Our hire customers keep asking for an enclosed 400 kVA diesel generator for building sites and for standby, and I want one of our own. Output is 400/230 V, 50 Hz, power factor 0.8. Plan on 200 a year. Factory cost has to stay under 55,000 euros a set, with no tooling that takes ten years to pay back. We buy the engine, and our service stock is built round the SAE 1 housing and SAE 14 flywheel, so keep that joint. We're a mid-sized machine builder: machining, welding, sheet metal, winding and assembly here, and the usual suppliers nearby for castings, forgings, pressings, mouldings, extrusions, rubber and coating.

It lives outdoors in rain and snow (IP23), up to 45 °C, and should stay under 75 dB(A) at 7 m. One filling must last an 8-hour shift at three-quarter load. It has to start at once after weeks of standing; there is usually 230 V on site. Stay within 4.6 m long, 1.8 m wide and 2.4 m high, and 6 tonnes fuelled. Sites lift it on a single crane hook, carry it on a forklift (tines up to 180 x 70 mm, 1 m between centres) or drag it over the ground.

Mechanics look it over from the ground while it runs, so with the service doors open no finger may reach anything turning or live. Customers bring five-pin CEE plugs of 16, 32, 63 and 125 A, single-core load cables 25 to 32 mm thick with M12 lugs, and an M12 earth lug. Somebody will tug those cables, say with 200 N, and the terminals mustn't feel it.

The designer's answer:

**What 400 kVA asks of everything else**

- Current: 400,000 / (1.732 x 400) = 577 A per phase.
- Shaft power: 320 kW out plus an estimated 22 kW lost in the alternator is 342 kW. A 12.5 L six rated 349 kW at 1,500 rpm covers that only if the fan is already taken off. Its torque is 349,000 / 157 = 2,220 N m.
- Fuel: three-quarter load is 240 kW, or about 265 kW at the engine with the alternator's losses and the fan. At about 0.24 L/kWh that is 64 L/h, or 510 L a shift.
- Lifting: 4,550 kg with oil and coolant, plus about 490 kg of fuel, weighs 49 kN. I rate the lifting gear at 100 kN, twice that.

**One line of machines, with the heat at one end**

1. *Fuel lies flat in the skid.* A tank beside the engine, 2.3 m long and 0.9 m high, would be 0.28 m thick. The 1.8 m width allows it, but it would stand between the doors and the filters. Under the engine, a tank 2,320 x 1,280 x 212 mm fits inside a 440 mm skid. The price is that it comes out only after the power unit and bearers.

2. *The radiator blows into an end chamber that holds the silencer.* Air enters at the alternator end and sides, passes alternator and engine, and is pushed through the coolers into the chamber and up through the roof. A silencer over the engine is the alternative: a 550 mm jacketed drum above lifting eyes at 1,650 mm puts the roof above 2,200 mm. That is within the limit, but its heat would join the air on its way to the radiator. Blowing out of the end wall would aim hot air and noise at people. The roof opening is a grating of 0.8 m² clear; at an estimated 8 m³/s the air leaves at 10 m/s. About 1.0 m² of 24 mm square holes lets it in.

3. *The alternator has one bearing.* Four steel discs, each 1.2 mm, join its shaft to the flywheel, and a cast adaptor centres it on the housing. Two bearings and a rubber coupling would also fit the length, but add a bearing and an alignment job.

4. *One hook needs a frame inside the canopy.* Lugs on the skid would need a spreader to keep chains off the walls. Instead, two 5 mm folded posts carry a 160 x 160 x 8 mm S355 beam at x = 2,110. At 100 kN the beam sees 100 x 1.59 / 4 = 39.8 kN m; over a section modulus of about 222 cm³ that is 179 N/mm², half its yield. Three M12 bolts hold each post: 50 / 3 = 16.7 kN each before prying. They screw into 25 mm gussets welded in the rail, so the thin rail flange doesn't carry the pull.

**Making the current and getting it out**

5. *We wind the alternator ourselves.* This keeps another maker's margin out of the cost. Four poles at 1,500 rpm give 50 Hz. The gap is 2 mm at a pole's middle and about 4 mm at its tips, which brings the wave nearer a sine. A shaft-mounted exciter and six diodes feed the field, so there are no brushes to service.

6. *Power leaves through bars.* Flexible 300 mm² cables, looped so that the engine can rock, run to a 630 A breaker. Its output bars are 40 x 10 mm copper. Across a 13.5 mm hole the density is 577 / (26.5 x 10) = 2.2 A/mm². Each bar keeps two holes free for customers' lugs; a third feeds the CEE outlets. A clamp behind the cable flap is to take tugs on the four load cables.

**A skin that opens, and guards behind it**

7. *The walls are trays.* They are 2 mm DC01 steel, folded 60 mm deep and mostly lined with 25 mm foam. Four service doors and a control door hang on outside strap hinges. A 7 mm sponge seal is squeezed by 2 mm.

8. *Each hazard needs its own guard.* Door switches would stop the set during inspection. The fan guard's slots are 7.5 mm wide and lie about 29 mm from the blades; ISO 13857 allows 8 mm at 20 mm. Belts, blower, hot manifold and breaker terminals are covered too, save for the gaps listed below.

9. *The exhaust may grow.* A 600 mm bellows lies in the level run, the silencer's saddles slide on slots, and thin leaf stays steady the upright pipes.

**Processes that suit 200 sets a year**

- Skid and canopy: laser cutting and folding. A 40,000 euro press tool written off over two years would add 100 euros a set for one panel. This asks for straight bends and open corners. Roof panels are kept within 1,250 mm sheet and welded over ribs.
- Skid and tank: S235, 3 to 5 mm for the folded work, welded and then painted. Canopy parts are powder coated.
- Laminations: stamped. A 450 mm stator in 0.5 mm steel takes 900, or 180,000 a year, which calls for a die.
- Adaptor and end shield: sand-cast iron, with spigots turned in one setting so that they run true. The blower is sand-cast aluminium.
- Shaft: turned C45 with ground seats.
- Insulating boards: sawn or cut from sheet.

**Bought complete**

Engine, cooling pack, fan, air cleaner, mounts, bellows, jackets, roof grating, hinges, latches, breakers, controller, sockets, batteries, and a charger and jacket heater that keep the set ready from site mains.

**Order of assembly**

1. Weld the skid; bolt in the tank, then the bearers and rubber mounts.
2. Build the alternator, couple it to the engine on the bench, and lower both.
3. Fit the coolant hoses and the cooling pack, then guards, bulkhead, fuel and drain hoses, batteries, silencer and exhaust.
4. Wire the terminal box and set the control cabinet on the floor.
5. Bolt down the lifting frame, then the welded door bays, corners and ends.
6. Close the box behind the CEE outlets; fit roofs, end cover and doors; fill and test.

**Check against the brief**

- Output: to be tested. 342 kW of 349 kW is enough only if the engine's rating is net of the fan, which takes an estimated 9 kW. So the order must ask for at least 342 kW net, or 342 + 9 = 351 kW gross, with 45 °C outside, and for more if the alternator's measured loss passes 22 kW.
- Cost: not costed. Folded sheet, our own alternator and a side panel that serves either side all help. Tooling is mainly lamination dies, patterns, bending forms and jigs. Before release, quotes must show under 55,000 euros a set, and under ten years' payback for every tool.
- Length 4,140 mm over the skid's noses, width 1,634 mm over the hinges: met, against 4,600 and 1,800 mm.
- Height: met, 2,159 mm over the hatch screws and about 2,320 mm with the rain cap open, against 2,400 mm.
- Mass: met on the sum, 5,040 kg fuelled against 6,000 kg; the first set is to be weighed.
- Eight hours: to be tested. The tank fills to just under 580 L, but the suction pipe ends 22 mm above the floor, so about 510 L is usable: 8.0 h, with nothing to spare. Before release the pipe must end 10 mm above the floor, for some 35 L more.
- IP23, 45 °C and 75 dB(A): to be tested, but IP23 is already missed for solids: a 12.5 mm ball passes the 24 mm inlet holes, the roof grating, the floor's 20 mm drain holes and the 94 mm gaps between tank and runners. All need finer mesh, and the air flow a new sum. The cooling pack is bought for 50 °C.
- Starting after standing: to be tested.
- One hook: the beam passes on paper, at 179 of 355 N/mm²; the bolts' prying must still be worked out against their proof load, the welds need a proof load, and the balance point a weighing.
- Forklift: the 180 x 70 mm tines fit; tunnels are 1,000 mm apart and at least 210 mm wide, with 110 mm clear height. Carrying the fuelled set is to be tested.
- Dragging: sloped noses and 55 mm holes are provided; to be tested.
- Fingers: missed at three gaps and at the 24 V terminals. The guards' slots meet the standard, but the two halves of the blower's screen leave 11 mm between them at top and bottom, with the vanes 25 mm behind, and an 11 mm gap between fan guard and belt guard leads to the smooth fan hub about 65 mm in. The standard asks for 100 mm at that width, so all three gaps still need a cover strip before release; the one at the fan must leave 8 mm free, because the engine rocks. The 24 V terminals on batteries and starter are bare; by then they need insulating caps, as do those on the isolator and the charging alternator. Still to be worked out are how the strips are fixed, and how each cap closes round its cables: the starter's live stud alone carries a fuse box and two lugs.
- Plugs and earth lug: met, with a socket of each size and M12 studs, though the four sockets share one 125 A breaker. Load cables: the lugs fit, but a 32 mm cable must be squeezed by 4 mm before the clamp's screws have their full thread; to be tested.
- 200 N tug: to be tested for the four load cables, since the clamp's bracket stands on a 2 mm sill, and for the CEE plugs, whose sockets pass the pull to a 5 mm plate. Missed for an earth cable: the clamp has no place for it, so its stud takes the pull. Before release, each of the two earth studs needs a cable clamp close by, on steel that holds 200 N. Still to be worked out is the place of the one at the flap, where the load cables' clamp leaves only 30 mm of the opening free on each side.
- SAE joint: met. The spigot is 511.1 mm in a 511.2 mm bore, the discs 466.6 mm in 466.7 mm.

One weak spot I don't accept: the radiator cap is reached from the roof, under a screwed hatch, and a mechanic can fall from there. Before release, the overflow hose must end in a recovery bottle behind a front service door, and the cap must let the cooling engine draw from it, so that coolant is topped up from the ground; only a drained system is then filled through the hatch, from a railed platform. Until then, looking the set over from the ground is missed for its coolant. Still to be worked out are the bottle's size, a stand high enough for the cooling engine to lift coolant from it, and the hose's way past the fan. The model doesn't yet have the changes due before release: it still has the three open gaps and the bare 24 V terminals, and lacks the finer mesh, the longer suction pipe, the earth-cable clamps, the recovery bottle and the radiator cap that draws from it.

Weak spots still open: sustained fault current is only an estimated 1.7 kA, so it must be measured and the breaker's short-time trip set below that. The silencer's lock nuts must stay at 20 N m, or its saddles won't slide; a label there must say so.

design.py (build123d, millimetres) builds the pieces and their assembly, and ends with product, the parts list, where each made piece names the folder of its shop programs. Its other words: bodies: what moves as one, the first standing still; joins: how the copies of a body hold; joints: a tree, each at 0 in the pose drawn; couples: gears, screws, belts and cables; followers: pushed along until they touch; order: each copy with the way it comes from, and how far; show: about six seconds of the product at work; carries: the load of its use; yearly: how many are made in a year; spec: the ratings, loads, sizes and flows of such a product; drives: what moves each axis; harnesses: wires and cables with their ends, holds and runs, cut to length. Part 1 of 11:

FILE: design.py
"""Enclosed 400 kVA diesel generator set. x runs from the radiator end to the alternator end; the control door is on +y."""
import math
from functools import cache

from build123d import *


LENGTH, WIDTH, HEIGHT = 4000, 1600, 2150
HALF = WIDTH / 2
SHEET, PLATE = 2, 5  # canopy and skid stock
SIDES = (-1, 1)  # near, far
CLEAR = {3: 3.4, 4: 4.5, 5: 5.5, 6: 6.6, 8: 9, 10: 11, 12: 13.5, 16: 17.5, 20: 22}
HEXAGON = {4: (7, 2.8, 3.2), 5: (8, 3.5, 4.7), 6: (10, 4, 5.2), 8: (13, 5.3, 6.8), 10: (16, 6.4, 8.4),
           12: (18, 7.5, 10.8), 16: (24, 10, 14.8), 20: (30, 12.5, 18)}  # across flats, head, nut
CLINCH = {4: (5.4, 7.1, 10), 5: (6.4, 8.7, 2), 6: (8.7, 11, 4)}  # hole, body, height; M4 is a standoff
CLINCH_BITE = 0.08  # of the knurled shank
FLANGED = {6: (14.2, 1.1, 6.6, 6), 12: (26, 1.8, 11.5, 12)}  # flange, its rim, head, nut
WELD_NUT = {8: (14, 6.5), 12: (19, 10)}
PITCH = {4: 0.7, 5: 0.8, 6: 1, 8: 1.25, 10: 1.5, 12: 1.75, 16: 2, 20: 2.5}
UP, DOWN, FORE, AFT, NEAR, FAR = (0, 0, 1), (0, 0, -1), (-1, 0, 0), (1, 0, 0), (0, -1, 0), (0, 1, 0)

# Skid
SKID_TOP, RUNNER_H, RUNNER_W, RAIL_W = 440, 305, 66, 70
NOSE, NOSE_HEEL, NOSE_KNEE, NOSE_TOP = 70, 45, 112, 330
BUFFER, BUFFER_WALL, BUFFER_R = 30, 3, 5
DRAG_HOLE, DRAG_X, DRAG_Z = 55, 85, 66
END_PLATE_Z = 200
TUNNEL_X, TUNNEL_FOOT, TUNNEL_CROWN, TUNNEL_H = (1630, 2630), 300, 220, 115
TIE_X, TIE_W, TIE_HOLE, TIE_PITCH = (530, 2140, 3500), 150, 50, 110
DRAIN_AT, EARTH_AT = (1245, 150), (3760, 170)  # oil drain on the near side, earth stud on the far side
INSIDE = HALF - RUNNER_W
FLOOR_Z, FLOOR_T, FLOOR_L = 300, 3, 830
MESH_HOLE, MESH_PITCH, MESH_COUNT, MESH_X = 24, 28, (6, 22), 3865
BEARER_X = (950, 1430, 2440, 3090)  # radiator, engine front, engine rear, alternator
SEAT_Z, SEAT_L, SEAT_ANGLE = 335, 230, (130, 90, 12)
BEARER_TOP, BEARER_W, BEARER_HALF, SEAT_BOLT = 415, 150, 725, (97, 695)
TANK_X0, TANK_L, TANK_HALF, TANK_H, TANK_T = 840, 2320, 640, 212, 3
TANK_TOP = TUNNEL_H + TANK_H
TANK_LUG_X, LUG_ANGLE, TANK_BAFFLES = (1190, 2765), (80, 8), 3
BAFFLE_X, PLUG_WELD_Y = [(k + 1) * (TANK_L - 100) / (TANK_BAFFLES + 1) for k in range(TANK_BAFFLES)], range(-500, 501, 200)
NECK_AT, NECK_D, NECK_WALL, NECK_H, NECK_DIP = (2860, 540), 50, 2, 70, 12
FUEL_PIPES_AT, FUEL_PIPE_D = ((2640, -520), (2720, -520)), 12  # suction, return
GAUGE_AT, BREATHER_AT, TANK_DRAIN_AT = (2860, -520), (2700, 540), (3100, 0)
BOSS_D, BOSS_H, BOSS_THREAD = 50, 16, 24

# Canopy
WALL, LINING, BOLT_LINE = 60, 25, 42  # depth of the trays, their foam and their bolts
WALL_TOP, EAVE, CHAMFER = 2044, 2050, 50
MID = (SKID_TOP + WALL_TOP) / 2
GABLE_TOP = HEIGHT - SHEET
CORNER_X, FRONT_DOOR_X, DOOR_W, SHORT_DOOR_W, DOOR_H = 770, 1260, 740, 650, 1200
JAMB, POST_W = 20, 180
JAMB_WALL, JAMB_R, SPANNER_HOLE = 2.5, 4, 20
POST_X = FRONT_DOOR_X + DOOR_W + JAMB + POST_W / 2
REAR_DOOR_X = POST_X + POST_W / 2 + JAMB
DOOR_Z0, DOOR_Z1 = MID - DOOR_H / 2, MID + DOOR_H / 2
CONTROL_X1, CONTROL_W, CONTROL_H, CONTROL_Z = 3810, 620, 1080, 1190
CONTROL_X0 = CONTROL_X1 - CONTROL_W
FILLER_PANEL_W = CONTROL_X0 - REAR_DOOR_X - SHORT_DOOR_W
END_HALF, COVER_Z0, COVER_Z1, COVER_GAP = 495, 638, 1948, 3
COVER_T, COVER_LIP = 48, 35
COVER_BOLTS = [(k * 469, (COVER_Z0 + COVER_Z1) / 2 + n * 606) for k in SIDES for n in (-1, 0, 1)]
PLUG_HOLE, PLUG_D, BOND_BOLT_AT = 22, 28, (418, 2105)
WALL_BOLT_X = (160, 600, 850, 1180, 1400, 1860, 2360, 2820, 3030, 3350, 3650, 3900)  # into skid and roof
END_BOLT_Y, GABLE_BOLT_Y = (-620, -400, 0, 400, 620), (-400, 0, 400)
SEAM_Z, POST_SEAM_Z = [MID + dz for dz in (-650, 0, 650)], (MID - 630, MID + 630)
FRONT_SEAM_Z, REAR_SEAM_Z = (495, 590, 1995, 2090), (495, 1110, 1500, 2090)
# The lifting frame is rated for twice the fuelled weight: 100 kN on the eye, 50 kN a post
POST_TOP, POST_FOOT, POST_BOLT_X, POST_BOLT_LINE = 2060, 20, (-60, 0, 60), 36
LIFT_GUSSET_T, LIFT_TAP = 25, 30
BEAM, BEAM_WALL, EYE_T, EYE_L, EYE_HOLE, EYE_Z = 160, 8, 25, 128, 36, 40
GUTTER_W, GUTTER_H = 183, 25
GRILLE_HOLE, GRILLE_PITCH = 24, 32
HEADER_GRILLE, HEADER_GRILLE_Z = (17, 4), 1934
INLET_GRILLE, INLET_X, INLET_Z = (27, 7), 3465, (703, 1165, 1627)
REAR_INLET_Z = (874, 1266, 1658)
HOOD_W, HOOD_DEPTH, HOOD_RISE, HOOD_CHEEK = 900, 235, 245, 30
HOOD_FOOT = INLET_GRILLE[1] * GRILLE_PITCH / 2
# Hot air leaves through a grating in the roof, 0.8 m2 clear, that bears a mechanic
GRATING_X, GRATING_MESH, GRATING_BAYS, GRATING_BAR, GRATING_ROD, GRATING_LAP = (66, 772), (88, 34), (8, 43), (2, 30), 5, 10
TAIL_BAYS = (2, 6), (7, 14)  # the bays that are left out round the rain cap
HATCH_X, HATCH, HATCH_HOLE, HATCH_SCREWS = 875, 190, 130, 160  # over the radiator cap
STRIP = (25, 8)  # tapped flat bar inside the eaves
FRONT_STRIP, REAR_STRIP = (WALL + 10, POST_X - POST_W / 2), (POST_X + POST_W / 2, LENGTH - WALL - 10)
EAVE_SEAL_T = 8  # before the roof bolts squeeze it
GABLE_SEAL, GABLE_SQUEEZE, HATCH_SEAL_T, HATCH_GAP = (10, 20), 1.5, 3, 2.5
RIB_X, ROOF_LINING = (774, 1370, 2018, 2202, 2790, 3378), (545, 1470)
ROOF_SEAMS = (RIB_X[0] - SHEET / 2, RIB_X[4] + SHEET / 2)  # panels of 1250 sheet, welded over a rib and ground flush
FILLER_Z, FILLER_SIZE, FILLER_CUT, FILLER_SCREWS = 610, (172, 220), (128, 176), (148, 196)
STOP_Z, STOP_CUT, STOP_SCREWS = 1500, 86, 104
DATA_PLATE_Z, DATA_PLATE, DATA_PLATE_T, DATA_RIVETS = 1652, (200, 162), 1, (186, 148)
FLAP_Z, FLAP, FLAP_T, FLAP_CUT = 552, (350, 105), 4, (290, 56)
FLAP_SCREWS = [(x, k * 41) for x in (-120, 0, 120) for k in SIDES]
# IEC 60309 five-pole sockets: height, flange, plug shroud outside and inside, pin circle, pin, length, key
SOCKETS = {125: (720, 130, 81.5, 72.5, 42.5, 10, 71, 6), 63: (864, 115, 69.5, 61.5, 36.5, 8, 67, 6),
           32: (1008, 105, 63.4, 55.6, 30.3, 6, 45, 6.5), 16: (1152, 95, 56.1, 48.8, 26.5, 5, 37, 4.9)}
SOCKET_Y, SOCKET_OUT, SOCKET_FLAT = 710, 55, 20
LID_T, LID_PIN, LID_SWING, BACKING = 8, 3, 100, (132, 650, 1205)
# Doors
DOOR_GAP, DOOR_T = 4, 28
DOOR_LIP = 18  # on the upright edges only
REBATE, SEAL_W, SEAL_T, SEAL_R = 33, 20, 7, 26
REBATE_W = DOOR_GAP + SEAL_W
SEAL_IN, SEAL_SHOULDER = 1, 2  # the seal's flat crown lies under the door's flanges all round
HINGE_OUT, HINGE_D, HINGE_H, HINGE_PIN, HINGE_FROM_END = 9, 16, 75, 8, 113
LEAF_SCREWS, STRAP_SCREWS = [(-16, -24), (-16, 24)], [(44, -11), (44, 11), (78, 0)]
LATCH_IN, LATCH_PLATE, LATCH_PAN, LATCH_SCREWS = 90, (120, 130), (100, 92), (76, 112)
LATCH_PIVOT, LATCH_SWING = (22, 9), 25
LATCH_FINGER, SLAM_BOLT, SLAM_BITE, SLAM_TRAVEL = 33, (10, 20), 10, 15
DOOR_GRILLE, DOOR_GRILLE_AT = (15, 6), (298, 260)  # from the hinge, and below the middle
WINDOW, WINDOW_UP = (310, 220), 360
DOOR_SWING = 175

# Engine and alternator: x from the face of the flywheel housing, y and z from the crankshaft
FACE_X, CRANK_Z, RPM, TORQUE = 2520, 850, 1500, 2220
MOUNT_Y, MOUNT_H, MOUNT_BASE, MOUNT_HOLES = 400, 80, 6, 144
MOUNT_BOLT_Y = [k * MOUNT_Y + i * MOUNT_HOLES / 2 for k in SIDES for i in SIDES]
SOLE = BEARER_TOP + MOUNT_H - CRANK_Z
SAE_BORE, SAE_CIRCLE, SAE_BOLTS = 511.2, 530.2, 12  # SAE housing 1
DISC_RECESS, DISC_CIRCLE, DISC_BOLTS, DISC_X = 466.7, 438.15, 8, -25.4  # SAE flywheel 14
PAD_X, PAD_Y, PAD_BOLTS = [x - FACE_X for x in BEARER_X[1:3]], 310, [(i * 36, z) for i in SIDES for z in (-75, 15)]
FOOT_T, FOOT_W, FOOT_R, GUSSET_T = 12, 160, 20, 10
BLOCK_X0, BLOCK_X1, GEAR_CASE_X, JOURNAL_D = -1170, -160, -1230, 100
CYLINDER_X = [-1065 + 160 * k for k in range(6)]
PULLEY_X, CRANK_PULLEY, FAN_PULLEY, DYNAMO_PULLEY = -1335, 180, 200, 70
FAN_BELT, CHARGING_BELT, PULLEY_RIM = (PULLEY_X + 3, -1303), (-1295, -1280), 5  # the pulleys' rib grooves are left out
FAN_UP, FAN_D, FAN_X, FAN_BLADES, FAN_CIRCLE = 380, 900, -1420, 9, 90
DYNAMO_AT, DYNAMO_D, TURBO_AT, TURBINE_X, COMPRESSOR_X = (-330, 200), 145, (380, 520), -660, -490
DYNAMO_SLIDE_AT = (-231, 140)
DIPSTICK_AT, OIL_COOLER_AT, TURBO_OIL_X = (-645, -245), (225, 190), -566
CLEANER_PAD_Z, CLEANER_ARM_T, INTAKE_D = 320, 10, 127
CLEANER_ARM_BOLTS, CLEANER_BOLTS = [[(-80 + i * 45, y + k * 50) for i in SIDES for k in SIDES] for y in (0, TURBO_AT[0])]
# Each line between engine and cooling pack: bore, and the tips of the two stubs in the set's frame
STUB, STUB_X = 45, 1040
LINES = {"top": (57, (1420, -190, 1640), (STUB_X, -190, 1825)), "bottom": (57, (1290, 240, 620), (STUB_X, 240, 520)),
         "hot": (100, (1920, 560, 1450), (STUB_X, 500, 1820)), "cold": (100, (1760, -330, 1420), (STUB_X, -500, 1820))}
HOSE_WALL, COUPLER_GAP, CLIP_T = 5, 10, 0.6
BELT_GUARD_X, GUARD_LOW, GUARD_HIGH, GUARD_TAB = -1356, -190, 505, 20
# Each half of the belt guard: the inside of its band, and its tabs (y, z, degrees from upward)
BELT_GUARDS = {"near": ([(-1, GUARD_LOW), (-110, GUARD_LOW), (-420, 160), (-420, 250), (-120, GUARD_HIGH), (-1, GUARD_HIGH)],
                        [(-55, GUARD_LOW, 180), (-420, 205, 90), (-60, GUARD_HIGH, 0)]),
               "far": ([(1, GUARD_HIGH), (120, GUARD_HIGH), (190, 250), (190, -110), (110, GUARD_LOW), (1, GUARD_LOW)],
                       [(55, GUARD_LOW, 180), (190, 150, -90), (60, GUARD_HIGH, 0)])}
# Small hoses and their ports, in the set's frame
FUEL_BORE, DRAIN_BORE, THIN_WALL, TAIL = 12, 19, 4, 30
FUEL_TIPS, STAND_PIPE_H = ((2400, -400, 1000), (2400, -360, 1000)), 45  # the engine's suction and return pipes
SUMP_PORT, COOLANT_PORT, VALVE_L, VALVE_BALL, ELBOW_AT = (1800, -175, 400), (914, 400, 490), 85, 30, (60, 30)
VENT_TIPS, OVERFLOW_TIP = ((2150, 205, 1500), (2280, 380, 1500)), (859, -65, 1955)  # crankcase to air cleaner; radiator's neck
OVERFLOW_AT, COOLANT_OUT_AT, OVERFLOW_CLIP_Z, P_CLIP = (800, -571), (800, 640), (750, 1450), (20, 10.6)
# Cooling pack
PACK_X, RADIATOR_T, COOLER_T, PACK_HALF, PACK_TOP = 774, 140, 76, 560, 1880
CORE_HALF, CORE_Z0, CORE_Z1, PACK_FOOT = 510, 570, 1770, 6
COOLER_HALF, COOLER_Z0, COOLER_Z1 = 470, 700, 1740
WATER_TUBE, WATER_PITCH, AIR_TUBE, AIR_PITCH, PACK_WALL = 5, 20, 12, 30, 3  # the fins between the tubes are left out
PACK_BOLTS = [(k * 535, z) for k in SIDES for z in (650, 1170, 1690)]
COWL, COWL_DEPTH, RING_BORE, RING_L, GUARD_D, GUARD_CIRCLE, GUARD_RIM = 1000, 60, 930, 100, 1000, 970, 8
GUARD_T, GUARD_BORE, GUARD_SLOT, GUARD_RIB, GUARD_SPOKE, GUARD_RINGS = 3, 156, 7.5, 3, 6, 35
COWL_BOLTS = [(k * 530, z) for k in SIDES for z in (-420, 0, 420)]
# Exhaust
PIPE_D, ELBOW_R, EXHAUST_X, EXHAUST_Y, EXHAUST_Z = 127, 190, 1660, TURBO_AT[0], 1963
FLANGE_D, FLANGE_T, FLANGE_CIRCLE = 210, 12, 175
# The bellows lies in the level run: 8 of growth along it and 13 of rocking across it move each fold by 1.1
BELLOWS_L, FOLDS, FOLD_PITCH, FOLD_H = 600, 23, 14, 10
BELLOWS_X = EXHAUST_X - ELBOW_R - BELLOWS_L / 2
GASKET_T = 2
TURBINE_TOP = EXHAUST_Z - ELBOW_R - FLANGE_T / 2 - GASKET_T
SILENCER_X, SILENCER_Z, SILENCER_D, SILENCER_L, SILENCER_DISC, PORT_Z = 390, 600, 500, 1200, 3, 920
# Back pressure at 1.13 m3/s: pipe 4.2, baffles 0.7 and tail pipe 1.6 kPa
TAIL_D, TAIL_Y, TAIL_TOP, CAP_HINGE, CAP_SWING = 160, -EXHAUST_Y, 2132, (97, 7), 80
PORT_HOLES, BAFFLE_HOLE = [(EXHAUST_Y, PIPE_D + 0.4), (TAIL_Y, TAIL_D + 0.4)], 170
SILENCER_END, SILENCER_DRAIN, JACKET_T = SILENCER_L / 2 - 8, 220, 25
PIPE_STAY_T, PIPE_STAY_W, PIPE_STAY_Z = 3, 50, PACK_BOLTS[-1][1] + 25
MANIFOLD_AT, MANIFOLD_D, LAGGING_T = (225, 500), 76, 12
LAGGING_D, LAGGING_FOOT = PIPE_D + 2 * LAGGING_T, PORT_Z + 70
SADDLE_Y, SADDLE_HOLES, SADDLE_SLIDE = 480, [(k * 120, 40) for k in SIDES], 5
SADDLE_BOLTS = [(SILENCER_X + x, k * (SADDLE_Y + y)) for k in SIDES for x, y in SADDLE_HOLES]
# Alternator: 48 slots, four poles, 16 turns in series a phase, 0.94 T in the gap
DISC_T, DISCS, HUB_CIRCLE, HUB_PILOT, PRESSURE_T = 1.2, 4, 175, 130, 8
HUB_D, HUB_BOSS, HUB_BACK, HUB_BOLTS, HUB_ROOT = 220, 152, 15, 8, 5
HUB_X = DISC_X + DISCS * DISC_T
BLOWER_X, BLOWER_HUB_L, BLOWER_D, BLOWER_BLADES, VANE_H = 110, 70, 570, 12, 90
BLOWER_EYE, SHROUD_GAP = 410, 6
FRAME_X0, FRAME_X1, FRAME_RING, FRAME_D, FRAME_PILOT, FRAME_CIRCLE, FRAME_BOLTS = 200, 1000, 22, 700, 606, 672, 8
SHELL_BORE, SHELL_T, FRAME_BARS, FRAME_BAR, BARREL_D = 630, 6, 8, (30, 20), 620
BAR_TOP, BAR_OVERHANG = math.sqrt(SHELL_BORE ** 2 - FRAME_BAR[0] ** 2) / 2, 40
LEAD_WINDOW, LEAD_ARC = (820, 945), 56
CORE_X0, CORE_L, CORE_D, CORE_BORE, AIR_GAP = 350, 450, 589, 380, 2
CORE_X1, WINDING_R = CORE_X0 + CORE_L, 260
SLOTS, SLOT_W, SLOT_H, SLOT_LIP, END_TURNS = 48, 13, 42, 3, 100
# For a sine wave the gap doubles from the middle of a pole to its tips, and the stator's slots are skewed by one pitch
POLE_ARC_LIFT, SKEW = 12, 360 / SLOTS
POLE_W, POLE_ROOT, POLE_NECK, SHOE_W, COIL_BUILD = 130, 103, 146, 210, 35
DAMPER_D, DAMPER_R, DAMPER_STEP, CAGE_T, SUPPORT_D, SUPPORT_Y, WEDGE_L = 10, 178, 11, 3, 16, 32, 80
DAMPER_L, SUPPORT_L = CORE_L + 2 * CAGE_T + 6, CORE_L + 2 * (CAGE_T + COIL_BUILD)
RECTIFIER_L, RECTIFIER_D, RECTIFIER_BOSS, RECTIFIER_T = 26, 146, 100, 12
DIODE_PLATE, DIODE_PLATE_T, DIODE_R, DIODE_TURNS, DIODE_H = (196, 110), 3, 84, (-28, 0, 28), 20  # the plates pass through the exciter's bore
VARISTOR_Z, VARISTOR_PITCH = 61, 50
FIELD_LEAD_AT, FIELD_HOLE = 44, 7  # the field's leads lie along the shaft, through the exciter's core and the rectifier's hub
HAND_HOLE, INLET_BORE = (120, 108, 205), 204  # in the end shield, over the diodes: width, and reach from the axis
RECTIFIER_X, EXCITER_X, EXCITER_L, EXCITER_D, EXCITER_BORE, EXCITER_CIRCLE = 958, 870, 50, 320, 202, 298
EXCITER_POLES, EXCITER_SLOTS, EXCITER_TAP = 12, 18, 24
BEARING_X, BEARING = 1012, (70, 150, 35)
SHAFT_END = BEARING_X + BEARING[2] + 9
SEATS = {"hub": 100, "blower": 110, "core": 120, "exciter": 95, "rectifier": 85}
CIRCLIPS = {70: (67, 2.5, 6.6), 85: (82.6, 2.5, 6.3)}  # DIN 471 and light series SW: groove, thickness, width
SHRINK, JOURNAL_TIGHT = 0.06, 0.02  # interference of the shrunk seats, and of the bearing (m5)
KEY, KEY_L, KEY_DEPTHS = (28, 16), 60, (10, 6.4)  # DIN 6885: in the shaft, in the hub
KEYS = ((50, SEATS["hub"]), (BLOWER_X + BLOWER_HUB_L / 2, SEATS["blower"]), (CORE_X0 + 60, SEATS["core"]), (CORE_X1 - 60, SEATS["core"]))
SHIELD_T, SCREEN_CIRCLE, SCREEN_T, SCREEN_SCREWS = 18, 590, 1.5, [(x, turn) for x in (48, 148) for turn in (-60, 60)]
SCREEN_X, SCREEN_ARC, SCREEN_SLOT = (24, 172), 178, (57, 7.5)  # ISO 13857: the vanes run 25 behind these slots
SCREEN_ROWS = [sum(SCREEN_X) / 2 + k * (SCREEN_SLOT[0] + 5) / 2 for k in SIDES]
SCREEN_TURNS = [turn for turn in range(-86, 87, 2) if abs(abs(turn) - 60) > 6 and abs(turn) > 6]
STOCK, ROOT_R, ADAPTOR_FLOOR = 4, 3, 14  # the castings' machining stock, and the fillets of their ribs
SHIELD_RIB, SHIELD_POCKETS = 10, (578, 340)
SOLE_T, CRADLE_X = 15, (-100, 85)
BOX_X0, BOX_X1, BOX_HALF, BOX_TOP = 490, 960, 220, 580
BOX_SCREWS = [(x, k * (BOX_HALF - 16)) for k in SIDES for x in (BOX_X0 + 50, BOX_X1 - 50)]
# Wiring parts
LUGS = {300: (38, 8, 32, 25, 30, 95), 70: (24, 4, 18, 13.4, 18, 58), 35: (22, 3, 14, 10.2, 17, 46)}  # for mm2: palm, its thickness, barrel, its mouth, its start and its end
GLANDS = {40: (25.5, 46, 36), 20: (8, 24, 22)}  # for the thread: cable, hexagon, height
GLAND_RANGES = {40: "22 to 32", 20: "6 to 12"}
GLAND_PLATE_T, TIE_H, WASHER_T, LUG_BELL, STUDS = 5, 7, 3, 4, {6: 12, 8: 16, 12: 22}
EARTH_STUD_L, LOAD_EARTH_AT = 40, (55, 150)
COLLAR_T, RING_T = 3, 1  # an earthing stud's collar, which stays free of paint, and the ring terminal on it
MODULE, MODULE_H, MODULE_ENTRY, MODULE_CLAMP, MODULE_SCREW, DIN_RAIL = 18, 90, 20, 14, 35, (35, 7.5)  # modular devices on rail TH 35
# Terminal box
LEAD_X, BOARD_X1, BOARD_Z, BOARD_T, CT_X, CT_T, INSULATOR_L = 872, 810, 380, 20, 772, 28, 60
PHASE_STUDS, STAR_Y, INSULATOR_Y = [(554 + 58 * k, 80 * k - 100) for k in range(3)], (100, 20, -60), (60, -20)  # U, V, W
BOARD_BOLTS = [(x, k * (BOX_HALF - 50)) for k in SIDES for x in (BOX_X0 + 30, BOARD_X1 - 20)]
STAR_X, CABLE_Z = LEAD_X + LUGS[300][2] / 2, BOARD_Z + FLANGED[12][3] + LUGS[300][1] + LUGS[300][2] / 2
BOX_GLAND_X = [STAR_X + 10 + LUGS[300][2] / 2] + [x for x, _ in PHASE_STUDS]  # N, L1, L2, L3
BOX_WINDOW, SIGNAL_GLAND_AT = ((734, CABLE_Z), (420, 60)), (150, 500)
REGULATOR_AT, REGULATOR, REGULATOR_HOLES, PCB_T = (630, 490), (140, 100), (130, 90), 1.6
REGULATOR_R, REGULATOR_TERMINALS = 3, (-30, 0, 30)  # auxiliary winding, field, sensing
# Batteries
BATTERY, BATTERY_Y, BATTERY_PITCH, TRAY_T = (353, 175, 173), -610, 400, 3
BATTERY_X, POST_AT = (BEARER_X[1] + BEARER_X[2]) / 2, (145, 55)
BATTERY_STOP, BATTERY_BAR = (10, 140, 20), (2 * BATTERY_PITCH + 40, 40, 8)
ISOLATOR_AT, ISOLATOR_STUDS, ISOLATOR_DEPTH = (450, 290), 40, 50
STARTER_STUDS = {"plus": (BLOCK_X1 - 220, -305, 72), "minus": (BLOCK_X1 - 340, -310, -40), "charging": (-1090, -360, 170)}
HEATER_AT = (-195, 150, 280)  # in the cylinders' water jacket
LOOP_TIE_AT = (690, 8)  # the longest main cable is tied to the alternator's shell: x, degrees
STAYS = ((-80, -285, 215), (-175, -280, 205), (-285, -295, 165), (-428, -280, 140), (-525, -315, 120), (-620, -330, 90), (-760, -355, 80),
         (-900, -385, 70), (-1025, -415, 68))  # the engine's harness stays: x, tip, top
STAY_PRONG, STAY_PRONGS = 30, (4, 26)  # length, and places from the tip

# Control cabinet: x from its left edge as the operator sees it, y inward from its doors
CABINET_X, CABINET_IN, CABINET_W, CABINET_Z0, CABINET_Z1 = 3760, 80, 512, 752, 1657
CABINET_DEPTH, CABINET_FRONT, CABINET_LIP = 250, 20, 22
SHELF_Z, SHELF_TOP, PANEL_GAP, PANEL_T = 1312, 1322, 16, 18
PANELS = {"upper": (SHELF_Z + PANEL_GAP / 2, CABINET_Z1), "lower": (CABINET_Z0, SHELF_Z - PANEL_GAP / 2)}
PIN_HINGE_AT, PIN_HINGE_D, PIN_HINGE_H, PIN_HINGE_LEAF, PANEL_SWING = (-4, 19), 8, 50, 15, 80
CONTROLLER_AT, CONTROLLER, CONTROLLER_CUT, CONTROLLER_BACK = (253, 1486), (245, 184), (220, 160), 41
DISPLAY, MENU_KEYS_AT = ((22, 31), (142, 64)), (-80, 31)
LOAD_KEYS, MODE_KEYS = [(k * 82, -27) for k in SIDES], [(32.8 * (k - 2.5), -61) for k in range(6)]
DEVICE_HOLE, BUZZER_AT, SELECTOR_AT = 22.5, (75, 1538), (75, 1440)  # 22 mm holes
ROCKER_AT, ROCKER_CUT, LOCK_X = (429, 1488), (11, 28), 461
BREAKER_WINDOW_AT, BREAKER_WINDOW = (239, 988), (162, 92)
BREAKER, BREAKER_FACE, BREAKER_BACK, BREAKER_POLE, BREAKER_SCREWS = (236, 270), 22, 125, 58, (116, 200)
POLE_X = [CABINET_W / 2 + (k - 1.5) * BREAKER_POLE for k in range(4)]
TOGGLE_PIVOT, TOGGLE_SWING = 40, 36
BAR, BAR_Y, BAR_END, TERMINAL_Z = (40, 10, 156), 95, (20, 60), 112  # bar end 40
FEEDER_HOLE, FEEDER_DROP_Y, ANGLE_LUG = 42, 178, (23, 32)  # the outlets' feeder has its own hole in each bar, and leaves to the rear
CABLE_BOX_AT, CABLE_BOX, CABLE_BOX_H, CABLE_BOX_LIP = (CABINET_W / 2, 117), (270, 178), 125, 24
CLEAT, CLEAT_HOLE, CLEAT_SQUEEZE, CLEAT_Y, CLEAT_SPAN, CLEAT_T = (230, 20, 25), 30, 3, 38, 360, 6  # for cables of 25 to 32
TERMINAL_COVER, COVER_SHEET, TERMINAL_COVER_SCREWS = (270, -214, 308), 3, (210, 140)  # width, and reach from the breaker's middle
LEG_T, LEG_W, LEG_Y, LEG_SCREW_Z, LEG_FOOT = 3, 186, (50, 210), (790, 885), 55
LEG_HOLE, LEG_FLANGE, BRACE_Z = (30, 60), 25, (FLOOR_Z + 12, 500)
LEG_BOLTS = [(CABINET_X - x, HALF - CABINET_IN - y) for x in (LEG_HOLE[0], CABINET_W - LEG_HOLE[0])
             for y in [sum(LEG_Y) / 2 + k * LEG_HOLE[1] for k in SIDES]]
# Inside the cabinet
CABINET_WINDOW, SIGNAL_GLAND_X, SHELF_HOLES, GROMMET = ((222, CRANK_Z + CABLE_Z), (310, 56)), 85, [(x, 190) for x in (85, 125, 400)], (20, 14)
PLATE_AT, PLATE_SIZE, PLATE_SCREWS, PLATE_Y = (CABINET_W / 2, 1490), (460, 290), (440, 270), CABINET_DEPTH - 2 * SHEET - CLINCH[4][2]
CONTROL_RAIL_L, TRUNK_Z, RAIL_RIVETS, STRIP_WAYS, STRIP_PITCH = 420, (1380, 1605), 3, 20, 5.2
RAIL_X = {"Meter terminals": (85,), "Fuse holder": (143,), "Relay": (194, 214), "Terminal strip": (282,), "Charger": (372,), "Mains breaker": (420,),
          "Earth terminal": (447,)}
RECEPTACLES, INLET_AT, HEATER_GLAND_AT = {12: (205, TRUNK_Z[0]), 3: (150, TRUNK_Z[0])}, (95, 1420), (150, TRUNK_Z[1])  # in the right wall: ways, (y, z)
CONTROLLER_PLUGS = {"control": (13, -30, -62), "volts": (7, -70, 62), "amps": (4, -20, 62)}  # ways, and place from the middle
TAP_AT = (BREAKER[0] / 2 + 12, 70, 95)  # the breaker's small terminals, on both its sides
# Outlet box, in the rear wall's frame
OUTLET_X, OUTLET_FLOOR, OUTLET_BOX = 600, 71, (529, 790, 495, 1225)
OUTLET_Z = [576] + [z for z, *_ in SOCKETS.values()]  # the incomer, then a device beside each socket
OUTLET_DEPTH, OUTLET_MIDDLE, OUTLET_SPAN = OUTLET_FLOOR + DIN_RAIL[1] + SHEET, (OUTLET_Z[0] + OUTLET_Z[-1]) / 2, OUTLET_Z[-1] - OUTLET_Z[0] + 4 * MODULE
OUTLET_SCREWS = [(x, z) for x in (570, 750) for z in (OUTLET_BOX[2] - 14, OUTLET_BOX[3] + 14)]
OUTLET_HATCH, TRANSIT_CORNER = ((700, 860), (120, 690)), (718, 645)  # incomer and sockets are wired through the hatch, which spares that corner
OUTLET_EARTH_AT = (3790, 685)
OUTLET_COVER_SCREWS = [(OUTLET_HATCH[0][0] + k * (OUTLET_HATCH[1][0] / 2 + 10), sum(OUTLET_Z[2:4]) / 2) for k in SIDES]
FLAP_FRAME_SCREWS = [(OUTLET_X + k * MODULE_SCREW, OUTLET_MIDDLE + n * 212) for k in SIDES for n in SIDES]
FEEDER_Y, FEEDER_Z, TRANSIT = (HALF - CABINET_IN - FEEDER_DROP_Y, 745), OUTLET_Z[0] - MODULE / 2, (24, 100)


# ---------------------------------------------------------------- Sketches and features
# A sketch across X is drawn in (y, z), across Y in (x, z), across Z in (x, y).
CUT = Mode.SUBTRACT


def outline(*corners):
    """A polygon; a third number rounds that corner."""
    with BuildSketch() as sketch:
        turn = sum(a[0] * b[1] - a[1] * b[0] for a, b in zip(corners, corners[1:] + corners[:1]))
        Polygon(*[c[:2] for c in corners][::1 if turn > 0 else -1], align=None)
        for radius in sorted({c[2] for c in corners if len(c) > 2}):
            spots = [Vector(c[:2]) for c in corners if c[2:] == (radius,)]
            fillet([v for v in sketch.vertices() if any((Vector(v) - s).length < 1e-4 for s in spots)], radius)
    return sketch.sketch


def rounds(centres, diameter, bore=0):
    with BuildSketch() as sketch:
        with Locations(*centres):
            Circle(diameter / 2)
            if bore:
                Circle(bore / 2, mode=CUT)
    return sketch.sketch


def oblong(u0, u1, v0, v1, radius=0, rim=0):
    """A rectangle with round corners; with a rim, a frame of that width."""
    with BuildSketch() as sketch:
        with Locations(((u0 + u1) / 2, (v0 + v1) / 2)):
            for inset, mode in ((0, Mode.ADD), (rim, CUT))[:2 if rim else 1]:
                size = abs(u1 - u0) - 2 * inset, abs(v1 - v0) - 2 * inset
                if radius > inset:
                    RectangleRounded(*size, radius - inset, mode=mode)
                else:
                    Rectangle(*size, mode=mode)
    return sketch.sketch


def centred(centre, size, radius=0, rim=0):
    (u, v), (wide, high) = centre, size
    return oblong(u - wide / 2, u + wide / 2, v - high / 2, v + high / 2, radius, rim)


def hexagon(flats, centres=((0, 0),)):
    with BuildSketch() as sketch:
        with Locations(*centres):
            RegularPolygon(flats / 2, 6, major_radius=False)
    return sketch.sketch


def bent(points, thickness, radius=None):
    """The section of a folded strip, whose metal lies to the left of the line through the points."""
    radius, spots = radius or thickness, [Vector(p) for p in points]
    ways = [(b - a).normalized() for a, b in zip(spots, spots[1:])]
    lefts = [Vector(-w.Y, w.X) for w in ways]
    one, other = [], []
    for spot, a, b in zip(spots, lefts[:1] + lefts, lefts + lefts[-1:]):
        back, turn = spot + (a + b) * (thickness / (1 + a.dot(b))), a.cross(b).Z
        radii = ((), ()) if abs(turn) < 1e-9 else ((radius + thickness,), (radius,))[::1 if turn > 0 else -1]
        one.append((spot.X, spot.Y, *radii[0]))
        other.append((back.X, back.Y, *radii[1]))
    return outline(*one, *other[::-1])


def polar(radius, degrees, centre=(0, 0)):
    return centre[0] + radius * math.cos(math.radians(degrees)), centre[1] + radius * math.sin(math.radians(degrees))


def circle_of(diameter, count, centre=(0, 0)):
    """Places on a bolt circle, astride the centre line."""
    return [polar(diameter / 2, (k + 0.5) * 360 / count, centre) for k in range(count)]


def corners_of(wide, high, centre=(0, 0)):
    return [(centre[0] + i * wide / 2, centre[1] + k * high / 2) for i in SIDES for k in SIDES]


def prism(axis, sketch, start, end, mode=Mode.ADD):
    plane, way = {"X": (Plane.YZ.offset(start), AFT), "Y": (Plane.XZ.offset(-start), FAR), "Z": (Plane.XY.offset(start), UP)}[axis]
    return extrude(plane * sketch, amount=end - start, dir=way, mode=mode)


def block(x0, x1, y0, y1, z0, z1, mode=Mode.ADD):
    return prism("Z", oblong(x0, x1, y0, y1), z0, z1, mode)


def rod(axis, diameter, start, end, centre=(0, 0), bore=0):
    prism(axis, rounds([centre], diameter, bore), start, end)


def holes(axis, centres, diameter, start, end):
    prism(axis, rounds(centres, diameter), start, end, CUT)


def fold(axis, points, start, end, thickness=SHEET, radius=None):
    prism(axis, bent(points, thickness, radius), start, end)


def turned(axis, *profile, mode=Mode.ADD):
    """A solid of revolution about an axis through the origin, from corners (along, radius)."""
    plane, about = {"X": (Plane.XY, Axis.X), "Y": (Plane.YZ, Axis.Y), "Z": (Plane.ZX, Axis.Z)}[axis]
    revolve(plane * outline(*profile), about, mode=mode)


def turn_off(cuts):
    """Machines a casting about X: all that lies "outside" or "inside" a line (x, radius), or in a closed "groove"."""
    for kind, line in cuts:
        far = {"outside": FRAME_D, "inside": 0}.get(kind)
        turned("X", *line, *([] if far is None else [(line[-1][0], far), (line[0][0], far)]), mode=CUT)


def piped(points, radius, diameter, bore=0, mode=Mode.ADD):
    """A pipe or hose through the points, with bends of that radius."""
    with BuildLine() as path:
        FilletPolyline(*points, radius=radius)
    mouth = Plane(points[0], z_dir=Vector(points[1]) - Vector(points[0]))
    sweep(mouth * rounds([(0, 0)], diameter, bore), path.wire(), mode=mode)


def tray(x0, x1, z0, z1, depth, lip=0):
    """A sheet at y = 0 with four edges folded toward +y, and return lips on the upright ones if wanted."""
    zone, ends = 2 * SHEET, slice(None) if lip else slice(1, -1)
    fold("Z", [(x0 + lip, depth), (x0, depth), (x0, 0), (x1, 0), (x1, depth), (x1 - lip, depth)][ends], z0 + zone, z1 - zone)
    fold("X", [(depth, z1), (0, z1), (0, z0), (depth, z0)], x0 + zone, x1 - zone)


# ---------------------------------------------------------------- Standard parts
def clinch_nut(d, grip):
    hole, body, high = CLINCH[d]
    shank = hole + CLINCH_BITE
    turned("Z", (-grip, d / 2), (-grip, shank / 2), (0, shank / 2), (0, body / 2), (high, body / 2), (high, d / 2))


@cache
def make_standard(code):
    """Bolts, screws, nuts, washers and rivets, by their names."""
    kind, size = code.split()[:2]
    d, length = (*(int(n) for n in size.lstrip("M").split("x")), 0)[:2]
    with BuildPart() as part:
        if kind == "ISO4017":
            prism("Z", hexagon(HEXAGON[d][0]), 0, HEXAGON[d][1])
        elif kind == "ISO4762":
            rod("Z", HEXAGON[d][0], 0, d)
            prism("Z", hexagon(0.8 * d), d / 2, d, CUT)
        elif kind == "ISO7380":
            rim, high, key = {4: (3.8, 2.2, 2.5), 5: (4.75, 2.75, 3), 6: (5.25, 3.3, 4), 8: (7, 4.4, 5)}[d]
            turned("Z", (0, 0), (0, rim), (0.2 * high, rim), (0.7 * high, 0.72 * rim), (high, 0.44 * rim), (high, 0))
            prism("Z", hexagon(key), 0.4 * high, high, CUT)
        elif kind == "RIVET":
            head = [(0, 0.85 * d), (0.4 * d, 0.6 * d), (0.6 * d, 0)]
            turned("Z", (0, 0), *head)
            turned("Z", (-length, 0), *[(-length - z, r) for z, r in head])
        elif kind in ("ISO4032", "DIN929"):
            flats, high = WELD_NUT[d] if kind == "DIN929" else HEXAGON[d][::2]
            prism("Z", hexagon(flats), 0, high)
            holes("Z", [(0, 0)], d, 0, high)
        elif kind == "KEPS":
            rod("Z", 1.8 * d, 0, 1)
            prism("Z", hexagon(HEXAGON[d][0]), 1, 1 + HEXAGON[d][2])
            holes("Z", [(0, 0)], d, 0, 1 + HEXAGON[d][2])
        elif kind == "CLINCH":
            clinch_nut(d, 0.9)
        elif kind == "WELDSTUD":
            rod("Z", 2 * d + 4, -COLLAR_T, 0)
            rod("Z", d, 0, STUDS[d])
        elif kind == "DIN6796":
            rod("Z", 29, 0, WASHER_T, bore=d + 1)
        elif kind in ("DIN6921", "DIN6923"):
            across, rim, head, nut = FLANGED[d]
            turned("Z", (0, 0), (0, across / 2), (rim, across / 2), (2 * rim, HEXAGON[d][0] / 2 - 0.5), (2 * rim, 0))
            prism("Z", hexagon(HEXAGON[d][0]), 0, head if length else nut)
            if not length:
                holes("Z", [(0, 0)], d, 0, nut)
        if length:
            rod("Z", d, -length, 0)
    return part.part


# ---------------------------------------------------------------- Skid
# Long members are drawn with the outer face at y = 0 and the inside toward +y.
def tunnel_line():
    low, high, foot = TUNNEL_FOOT / 2, TUNNEL_CROWN / 2, PLATE + 1.8
    return [(low, foot), (high, TUNNEL_H), (-high, TUNNEL_H), (-low, foot)]


def runner():
    zone, web, tip = 2 * PLATE, RUNNER_W - PLATE, NOSE - PLATE
    prism("Y", outline((NOSE_HEEL, zone), (LENGTH - NOSE_HEEL, zone), (LENGTH + tip, NOSE_KNEE, zone), (LENGTH + tip, RUNNER_H - zone),
                       (-tip, RUNNER_H - zone), (-tip, NOSE_KNEE, zone)), web, RUNNER_W)
    fold("X", [(0, 0), (RUNNER_W, 0), (RUNNER_W, NOSE_KNEE)], NOSE_HEEL, LENGTH - NOSE_HEEL, PLATE)
    fold("X", [(RUNNER_W, 2 * NOSE_KNEE), (RUNNER_W, RUNNER_H), (0, RUNNER_H)], -tip, LENGTH + tip, PLATE)
    for x in TUNNEL_X:
        prism("Y", outline(*[(x + u, z) for u, z in tunnel_line()]), web, RUNNER_W, CUT)
        block(x - TUNNEL_FOOT / 2, x + TUNNEL_FOOT / 2, web - zone, RUNNER_W, 0, zone + 1, CUT)
    holes("Y", [(DRAG_X, DRAG_Z), (LENGTH - DRAG_X, DRAG_Z)], DRAG_HOLE, web, RUNNER_W)


def make_near_runner():
    with BuildPart() as part:
        runner()
        holes("Y", [DRAIN_AT], BOSS_THREAD + 2, RUNNER_W - PLATE, RUNNER_W)
    return part.part


def make_far_runner():
    with BuildPart() as part:
        runner()
        mirror(about=Plane.XZ, mode=Mode.REPLACE)
    return part.part


def make_runner_nose():
    """Closes the end of a runner, and lets it ride over the ground."""
    with BuildPart() as part:
        tip, top = PLATE - NOSE, NOSE_TOP - PLATE
        fold("Y", [(NOSE_HEEL, PLATE), (tip, NOSE_KNEE), (tip, top), (0, top)], -RUNNER_W / 2, RUNNER_W / 2, PLATE)
    return part.part


def make_nose_block():
    with BuildPart() as part:
        prism("Y", oblong(-BUFFER, 0, 0, BUFFER, BUFFER_R, BUFFER_WALL), -RUNNER_W / 2, RUNNER_W / 2)
    return part.part


def make_tie_box():
    """Stiffens the runner; its holes take lashing hooks."""
    zone, depth, high = 2 * PLATE, RUNNER_W - PLATE, RUNNER_H / 2 - PLATE
    with BuildPart() as part:
        fold("Z", [(-TIE_W / 2, depth), (-TIE_W / 2, 0), (TIE_W / 2, 0), (TIE_W / 2, depth)], -high, high, PLATE)
        for k in SIDES:
            prism("X", outline((depth, k * high), (depth - zone, k * high), (depth, k * (high - zone))), -TIE_W, TIE_W, CUT)
        holes("Y", [(0, k * TIE_PITCH / 2) for k in SIDES], TIE_HOLE, 0, PLATE)
        holes("Y", [(0, k * (high + 22)) for k in SIDES], 90, 0, PLATE)
    return part.part


def make_fork_tunnel():
    with BuildPart() as part:
        fold("Y", tunnel_line(), -HALF, HALF, PLATE)
    return part.part


def rail():
    zone = 2 * PLATE
    fold("X", [(RAIL_W, SKID_TOP), (0, SKID_TOP), (0, RUNNER_H), (RUNNER_W, RUNNER_H)], PLATE, LENGTH - PLATE, PLATE)
    for x, k in ((0, 1), (LENGTH, -1)):
        prism("Z", outline((x, 0), (x + k * zone, 0), (x + k * zone, zone), (x + k * RAIL_W, RAIL_W), (x, RAIL_W)), SKID_TOP - zone, SKID_TOP, CUT)
    holes("Z", [(x, BOLT_LINE) for x in WALL_BOLT_X], CLEAR[8], SKID_TOP - PLATE, SKID_TOP)
    holes("Z", [(POST_X + x, POST_BOLT_LINE) for x in POST_BOLT_X], CLEAR[12], SKID_TOP - PLATE, SKID_TOP)


def make_near_rail():
    with BuildPart() as part:
        rail()
    return part.part


def make_far_rail():
    with BuildPart() as part:
        rail()
        mirror(about=Plane.XZ, mode=Mode.REPLACE)
    return part.part


def make_lift_gusset():
    """Stands in the rail under each bolt of a post, welded to the web and both flanges, and is tapped for that bolt"""
    low, high, zone = RUNNER_H + PLATE, SKID_TOP - PLATE, 2 * PLATE
    with BuildPart() as part:
        prism("X", outline((zone, low), (RUNNER_W, low), (RUNNER_W, high), (zone, high), (PLATE, high - PLATE), (PLATE, low + PLATE)),
              -LIFT_GUSSET_T / 2, LIFT_GUSSET_T / 2)
        holes("Z", [(0, POST_BOLT_LINE)], 12, high - LIFT_TAP, high)
        holes("Z", [(0, POST_BOLT_LINE)], 10.3, high - LIFT_TAP - 5, high)
    return part.part


def make_end_plate():
    zone = 2 * PLATE
    with BuildPart() as part:
        block(0, PLATE, -HALF, HALF, RUNNER_H, SKID_TOP - zone)
        fold("Y", [(RAIL_W, SKID_TOP), (0, SKID_TOP), (0, RUNNER_H)], zone - HALF, HALF - zone, PLATE)
        fold("Y", [(0, RUNNER_H), (0, END_PLATE_Z), (RAIL_W, END_PLATE_Z)], -INSIDE, INSIDE, PLATE)
        for k in SIDES:
            prism("Z", outline((zone, k * (HALF - zone)), (RAIL_W, k * (HALF - zone)), (RAIL_W, k * (HALF - RAIL_W))), SKID_TOP - PLATE,
                  SKID_TOP, CUT)
        holes("Z", [(BOLT_LINE, y) for y in END_BOLT_Y], CLEAR[8], SKID_TOP - PLATE, SKID_TOP)
    return part.part


def seat_holes(sides=SIDES):
    return [(i * SEAT_BOLT[0], k * SEAT_BOLT[1]) for k in sides for i in SIDES]


def make_seat():
    """Angle inside the rail, tapped M12 for a bearer or a tank lug"""
    (wide, high, wall), back = SEAT_ANGLE, HALF - PLATE
    with BuildPart() as part:
        prism("X", outline((0, 0), (wide, 0), (wide, wall), (wall, wall), (wall, high), (0, high)), -SEAT_L / 2, SEAT_L / 2)
        holes("Z", [(x, back + y) for x, y in seat_holes([-1])], 12, 0, wall)
    return part.part


def make_bearer():
    """Hat section across the skid"""
    high, half = BEARER_TOP - SEAT_Z, BEARER_W / 2
    with BuildPart() as part:
        fold("Y", [(SEAT_L / 2, PLATE), (half, PLATE), (half, high), (-half, high), (-half, PLATE), (-SEAT_L / 2, PLATE)], -BEARER_HALF,
             BEARER_HALF, PLATE)
        holes("Z", seat_holes() + [(0, y) for y in (*MOUNT_BOLT_Y, BATTERY_Y)], CLEAR[12], 0, high)
    return part.part


def floor_pan():
    fold("X", [(INSIDE, -40), (INSIDE, 0), (-INSIDE, 0), (-INSIDE, -40)], PLATE, FLOOR_L - 2 * FLOOR_T, FLOOR_T)
    fold("Y", [(FLOOR_L, -40), (FLOOR_L, 0), (PLATE, 0)], 2 * FLOOR_T - INSIDE, INSIDE - 2 * FLOOR_T, FLOOR_T)


def make_front_floor():
    with BuildPart() as part:
        floor_pan()
        holes("Z", SADDLE_BOLTS, CLEAR[12], -FLOOR_T, 0)
        holes("Z", [(120, y) for y in (-600, 0, 600)], 20, -FLOOR_T, 0)  # rain drains
        for at, bore in ((OVERFLOW_AT, FUEL_BORE), (COOLANT_OUT_AT, DRAIN_BORE)):
            holes("Z", [at], bore + 2 * THIN_WALL + 3, -FLOOR_T, 0)
    return part.part


def make_rear_floor():
    with BuildPart() as part:
        floor_pan()
        holes("Z", [(LENGTH - x, -y) for x, y in LEG_BOLTS], CLEAR[8], -FLOOR_T, 0)
        grilles("Z", -FLOOR_T, ((LENGTH - MESH_X, 0), MESH_COUNT), hole=MESH_HOLE, pitch=MESH_PITCH, thickness=FLOOR_T)
    return part.part


def make_boss():
    """Weld boss, tapped M24 x 2."""
    with BuildPart() as part:
        rod("Z", BOSS_D, 0, BOSS_H, bore=BOSS_THREAD)
    return part.part


def make_drain_plug():
    with BuildPart() as part:
        rod("Z", BOSS_THREAD, -12, 0)
        rod("Z", 34, 0, 3)
        prism("Z", hexagon(22), 3, 13)
    return part.part


# ---------------------------------------------------------------- Fuel tank
def make_tank_tub():
    with BuildPart() as part:
        top = TANK_H - TANK_T
        fold("X", [(-TANK_HALF, top), (-TANK_HALF, 0), (TANK_HALF, 0), (TANK_HALF, top)], 0, TANK_L, TANK_T)
        holes("Z", [(TANK_DRAIN_AT[0] - TANK_X0, TANK_DRAIN_AT[1])], BOSS_THREAD + 2, 0, TANK_T)
    return part.part


def make_tank_end():
    half, top = TANK_HALF - TANK_T, TANK_H - TANK_T
    with BuildPart() as part:
        prism("X", outline((-half, TANK_T, TANK_T), (half, TANK_T, TANK_T), (half, top), (-half, top)), 0, TANK_T)
    return part.part


def make_tank_baffle():
    half, top = TANK_HALF - 30, TANK_H - TANK_T
    with BuildPart() as part:
        fold("Y", [(30, top), (0, top), (0, TANK_T), (30, TANK_T)], -half, half, TANK_T)
        holes("X", [(y, TANK_H / 2) for y in range(-500, 501, 200)], 90, 0, TANK_T)
    return part.part


def make_tank_lid():
    with BuildPart() as part:
        block(0, TANK_L, -TANK_HALF, TANK_HALF, -TANK_T, 0)
        for centres, d in (([NECK_AT], NECK_D + 0.1), ([GAUGE_AT, BREATHER_AT, *FUEL_PIPES_AT], BOSS_THREAD + 2)):
            holes("Z", [(x - TANK_X0, y) for x, y in centres], d, -TANK_T, 0)
        holes("Z", [(x + 18, y) for x in BAFFLE_X for y in PLUG_WELD_Y], 10, -TANK_T, 0)  # filled by the plug welds to the baffles
    return part.part


def make_tank_lug():
    leg, wall = LUG_ANGLE
    with BuildPart() as part:
        prism("X", outline((0, 0), (leg, 0), (leg, wall), (wall, wall), (wall, leg), (0, leg)), -SEAT_L / 2, SEAT_L / 2)
        holes("Z", [(x, y - TANK_HALF) for x, y in seat_holes([1])], CLEAR[12], 0, wall)
    return part.part


def make_tank_neck():
    with BuildPart() as part:
        rod("Z", NECK_D, -NECK_DIP, NECK_H, bore=NECK_D - 2 * NECK_WALL)
    return part.part


def make_fuel_pipe():
    with BuildPart() as part:
        rod("Z", FUEL_PIPE_D, 25 - TANK_H - BOSS_H, STAND_PIPE_H)
        rod("Z", BOSS_THREAD, -14, 0)
        prism("Z", hexagon(32), 0, 12)
        holes("Z", [(0, 0)], FUEL_PIPE_D - 3, -TANK_H - BOSS_H, STAND_PIPE_H)
    return part.part

def make_fuel_gauge():
    with BuildPart() as part:
        turned("Z", (-210, 0), (-210, 10), (-14, 10), (-14, BOSS_THREAD / 2), (0, BOSS_THREAD / 2), (0, 18), (12, 18), (12, 30), (34, 30, 4), (34, 0))
    return part.part


def make_tank_breather():
    """Its dip tube ends the filling with air left under the lid; a pinhole bleeds that air as the fuel swells."""
    mouth = -BOSS_H - NECK_DIP
    with BuildPart() as part:
        turned("Z", (mouth, 7), (mouth, 9), (-14, 9), (-14, BOSS_THREAD / 2), (0, BOSS_THREAD / 2), (0, 17), (10, 17), (10, 10), (330, 10), (330, 22),
               (360, 22, 5), (360, 0), (340, 0), (340, 7))
        holes("X", [(0, -BOSS_H - 2)], 1.5, 0, 9)
    return part.part


# ---------------------------------------------------------------- Canopy
# A panel is drawn as seen from outside: x from its left edge, y inward from its face, z from the ground.
def grilles(axis, face, *fields, hole=GRILLE_HOLE, pitch=GRILLE_PITCH, thickness=SHEET):
    """Fields (centre, (columns, rows)) of square holes in a sheet: one punched row, repeated."""
    columns = fields[0][1][0]
    with BuildSketch(mode=Mode.PRIVATE) as row:
        Rectangle(columns * pitch, pitch)
        with GridLocations(pitch, pitch, columns, 1):
            Rectangle(hole, hole, mode=CUT)
    for centre, (_, rows) in fields:
        prism(axis, centred(centre, (columns * pitch, rows * pitch)), face, face + thickness, CUT)
    prism(axis, Sketch([Pos(u, v + (k - (rows - 1) / 2) * pitch) * row.face() for (u, v), (_, rows) in fields for k in range(rows)]), face,
          face + thickness)


def pierce(sketch):
    prism("Y", sketch, 0, SHEET, CUT)


def bolts_between(left, right):
    """The skid and roof bolts on a stretch of wall, measured from its left edge."""
    return [abs(x - left) for x in WALL_BOLT_X if min(left, right) < x < max(left, right)]


def flange_holes(along, *levels):
    for z in levels:
        holes("Z", [(x, BOLT_LINE) for x in along], CLEAR[8], z - SHEET, z + SHEET)


def seam_holes(heights, *edges, d=CLEAR[8]):
    for x in edges:
        holes("X", [(BOLT_LINE, z) for z in heights], d, x - SHEET, x + SHEET)


def hinge_levels(high):
    return [k * (high / 2 - HINGE_FROM_END) for k in SIDES]


def leaf_holes(edge, middle, high):
    pierce(rounds([(edge + u, middle + z + v) for z in hinge_levels(high) for u, v in LEAF_SCREWS], CLINCH[6][0]))


def corner(end_x, seam_x, end_seam):
    """Wraps a corner: the side face runs along x, the end face along y and up into the gable."""
    side, end, zone = abs(seam_x - end_x), HALF - END_HALF, 2 * SHEET
    fold("Z", [(WALL, end), (0, end), (0, 0), (side, 0), (side, WALL)], SKID_TOP + zone, WALL_TOP - zone)
    fold("X", [(WALL, WALL_TOP), (0, WALL_TOP), (0, SKID_TOP), (WALL, SKID_TOP)], zone, side - zone)
    fold("Y", [(0, MID), (0, SKID_TOP), (WALL, SKID_TOP)], zone + 1, end - zone)
    prism("Z", outline((zone, zone), (zone + 1, zone), (WALL + 2, WALL + 1), (WALL + 1, WALL + 2), (zone, zone + 1)), SKID_TOP, SKID_TOP + SHEET, CUT)
    prism("X", outline((zone, WALL_TOP - zone), (end - zone, WALL_TOP - zone), (end - zone, GABLE_TOP), (CHAMFER - SHEET, GABLE_TOP),
                       (zone, HEIGHT - CHAMFER + zone)), 0, SHEET)
    fold("Z", [(WALL, end), (0, end), (0, end - WALL)], WALL_TOP - zone, GABLE_TOP)
    flange_holes(bolts_between(end_x, seam_x), SKID_TOP, WALL_TOP)
    holes("Z", [(BOLT_LINE, HALF - END_BOLT_Y[-1])], CLEAR[8], SKID_TOP, SKID_TOP + SHEET)
    holes("Y", [(BOLT_LINE, z) for z in end_seam], CLEAR[8], end - SHEET, end)


def front_corner():
    corner(0, CORNER_X, FRONT_SEAM_Z)
    seam_holes(SEAM_Z, CORNER_X)


def make_near_front_corner():
    with BuildPart() as part:
        front_corner()
    return part.part


def make_far_front_corner():
    with BuildPart() as part:
        front_corner()
        mirror(about=Plane.XZ, mode=Mode.REPLACE)
    return part.part
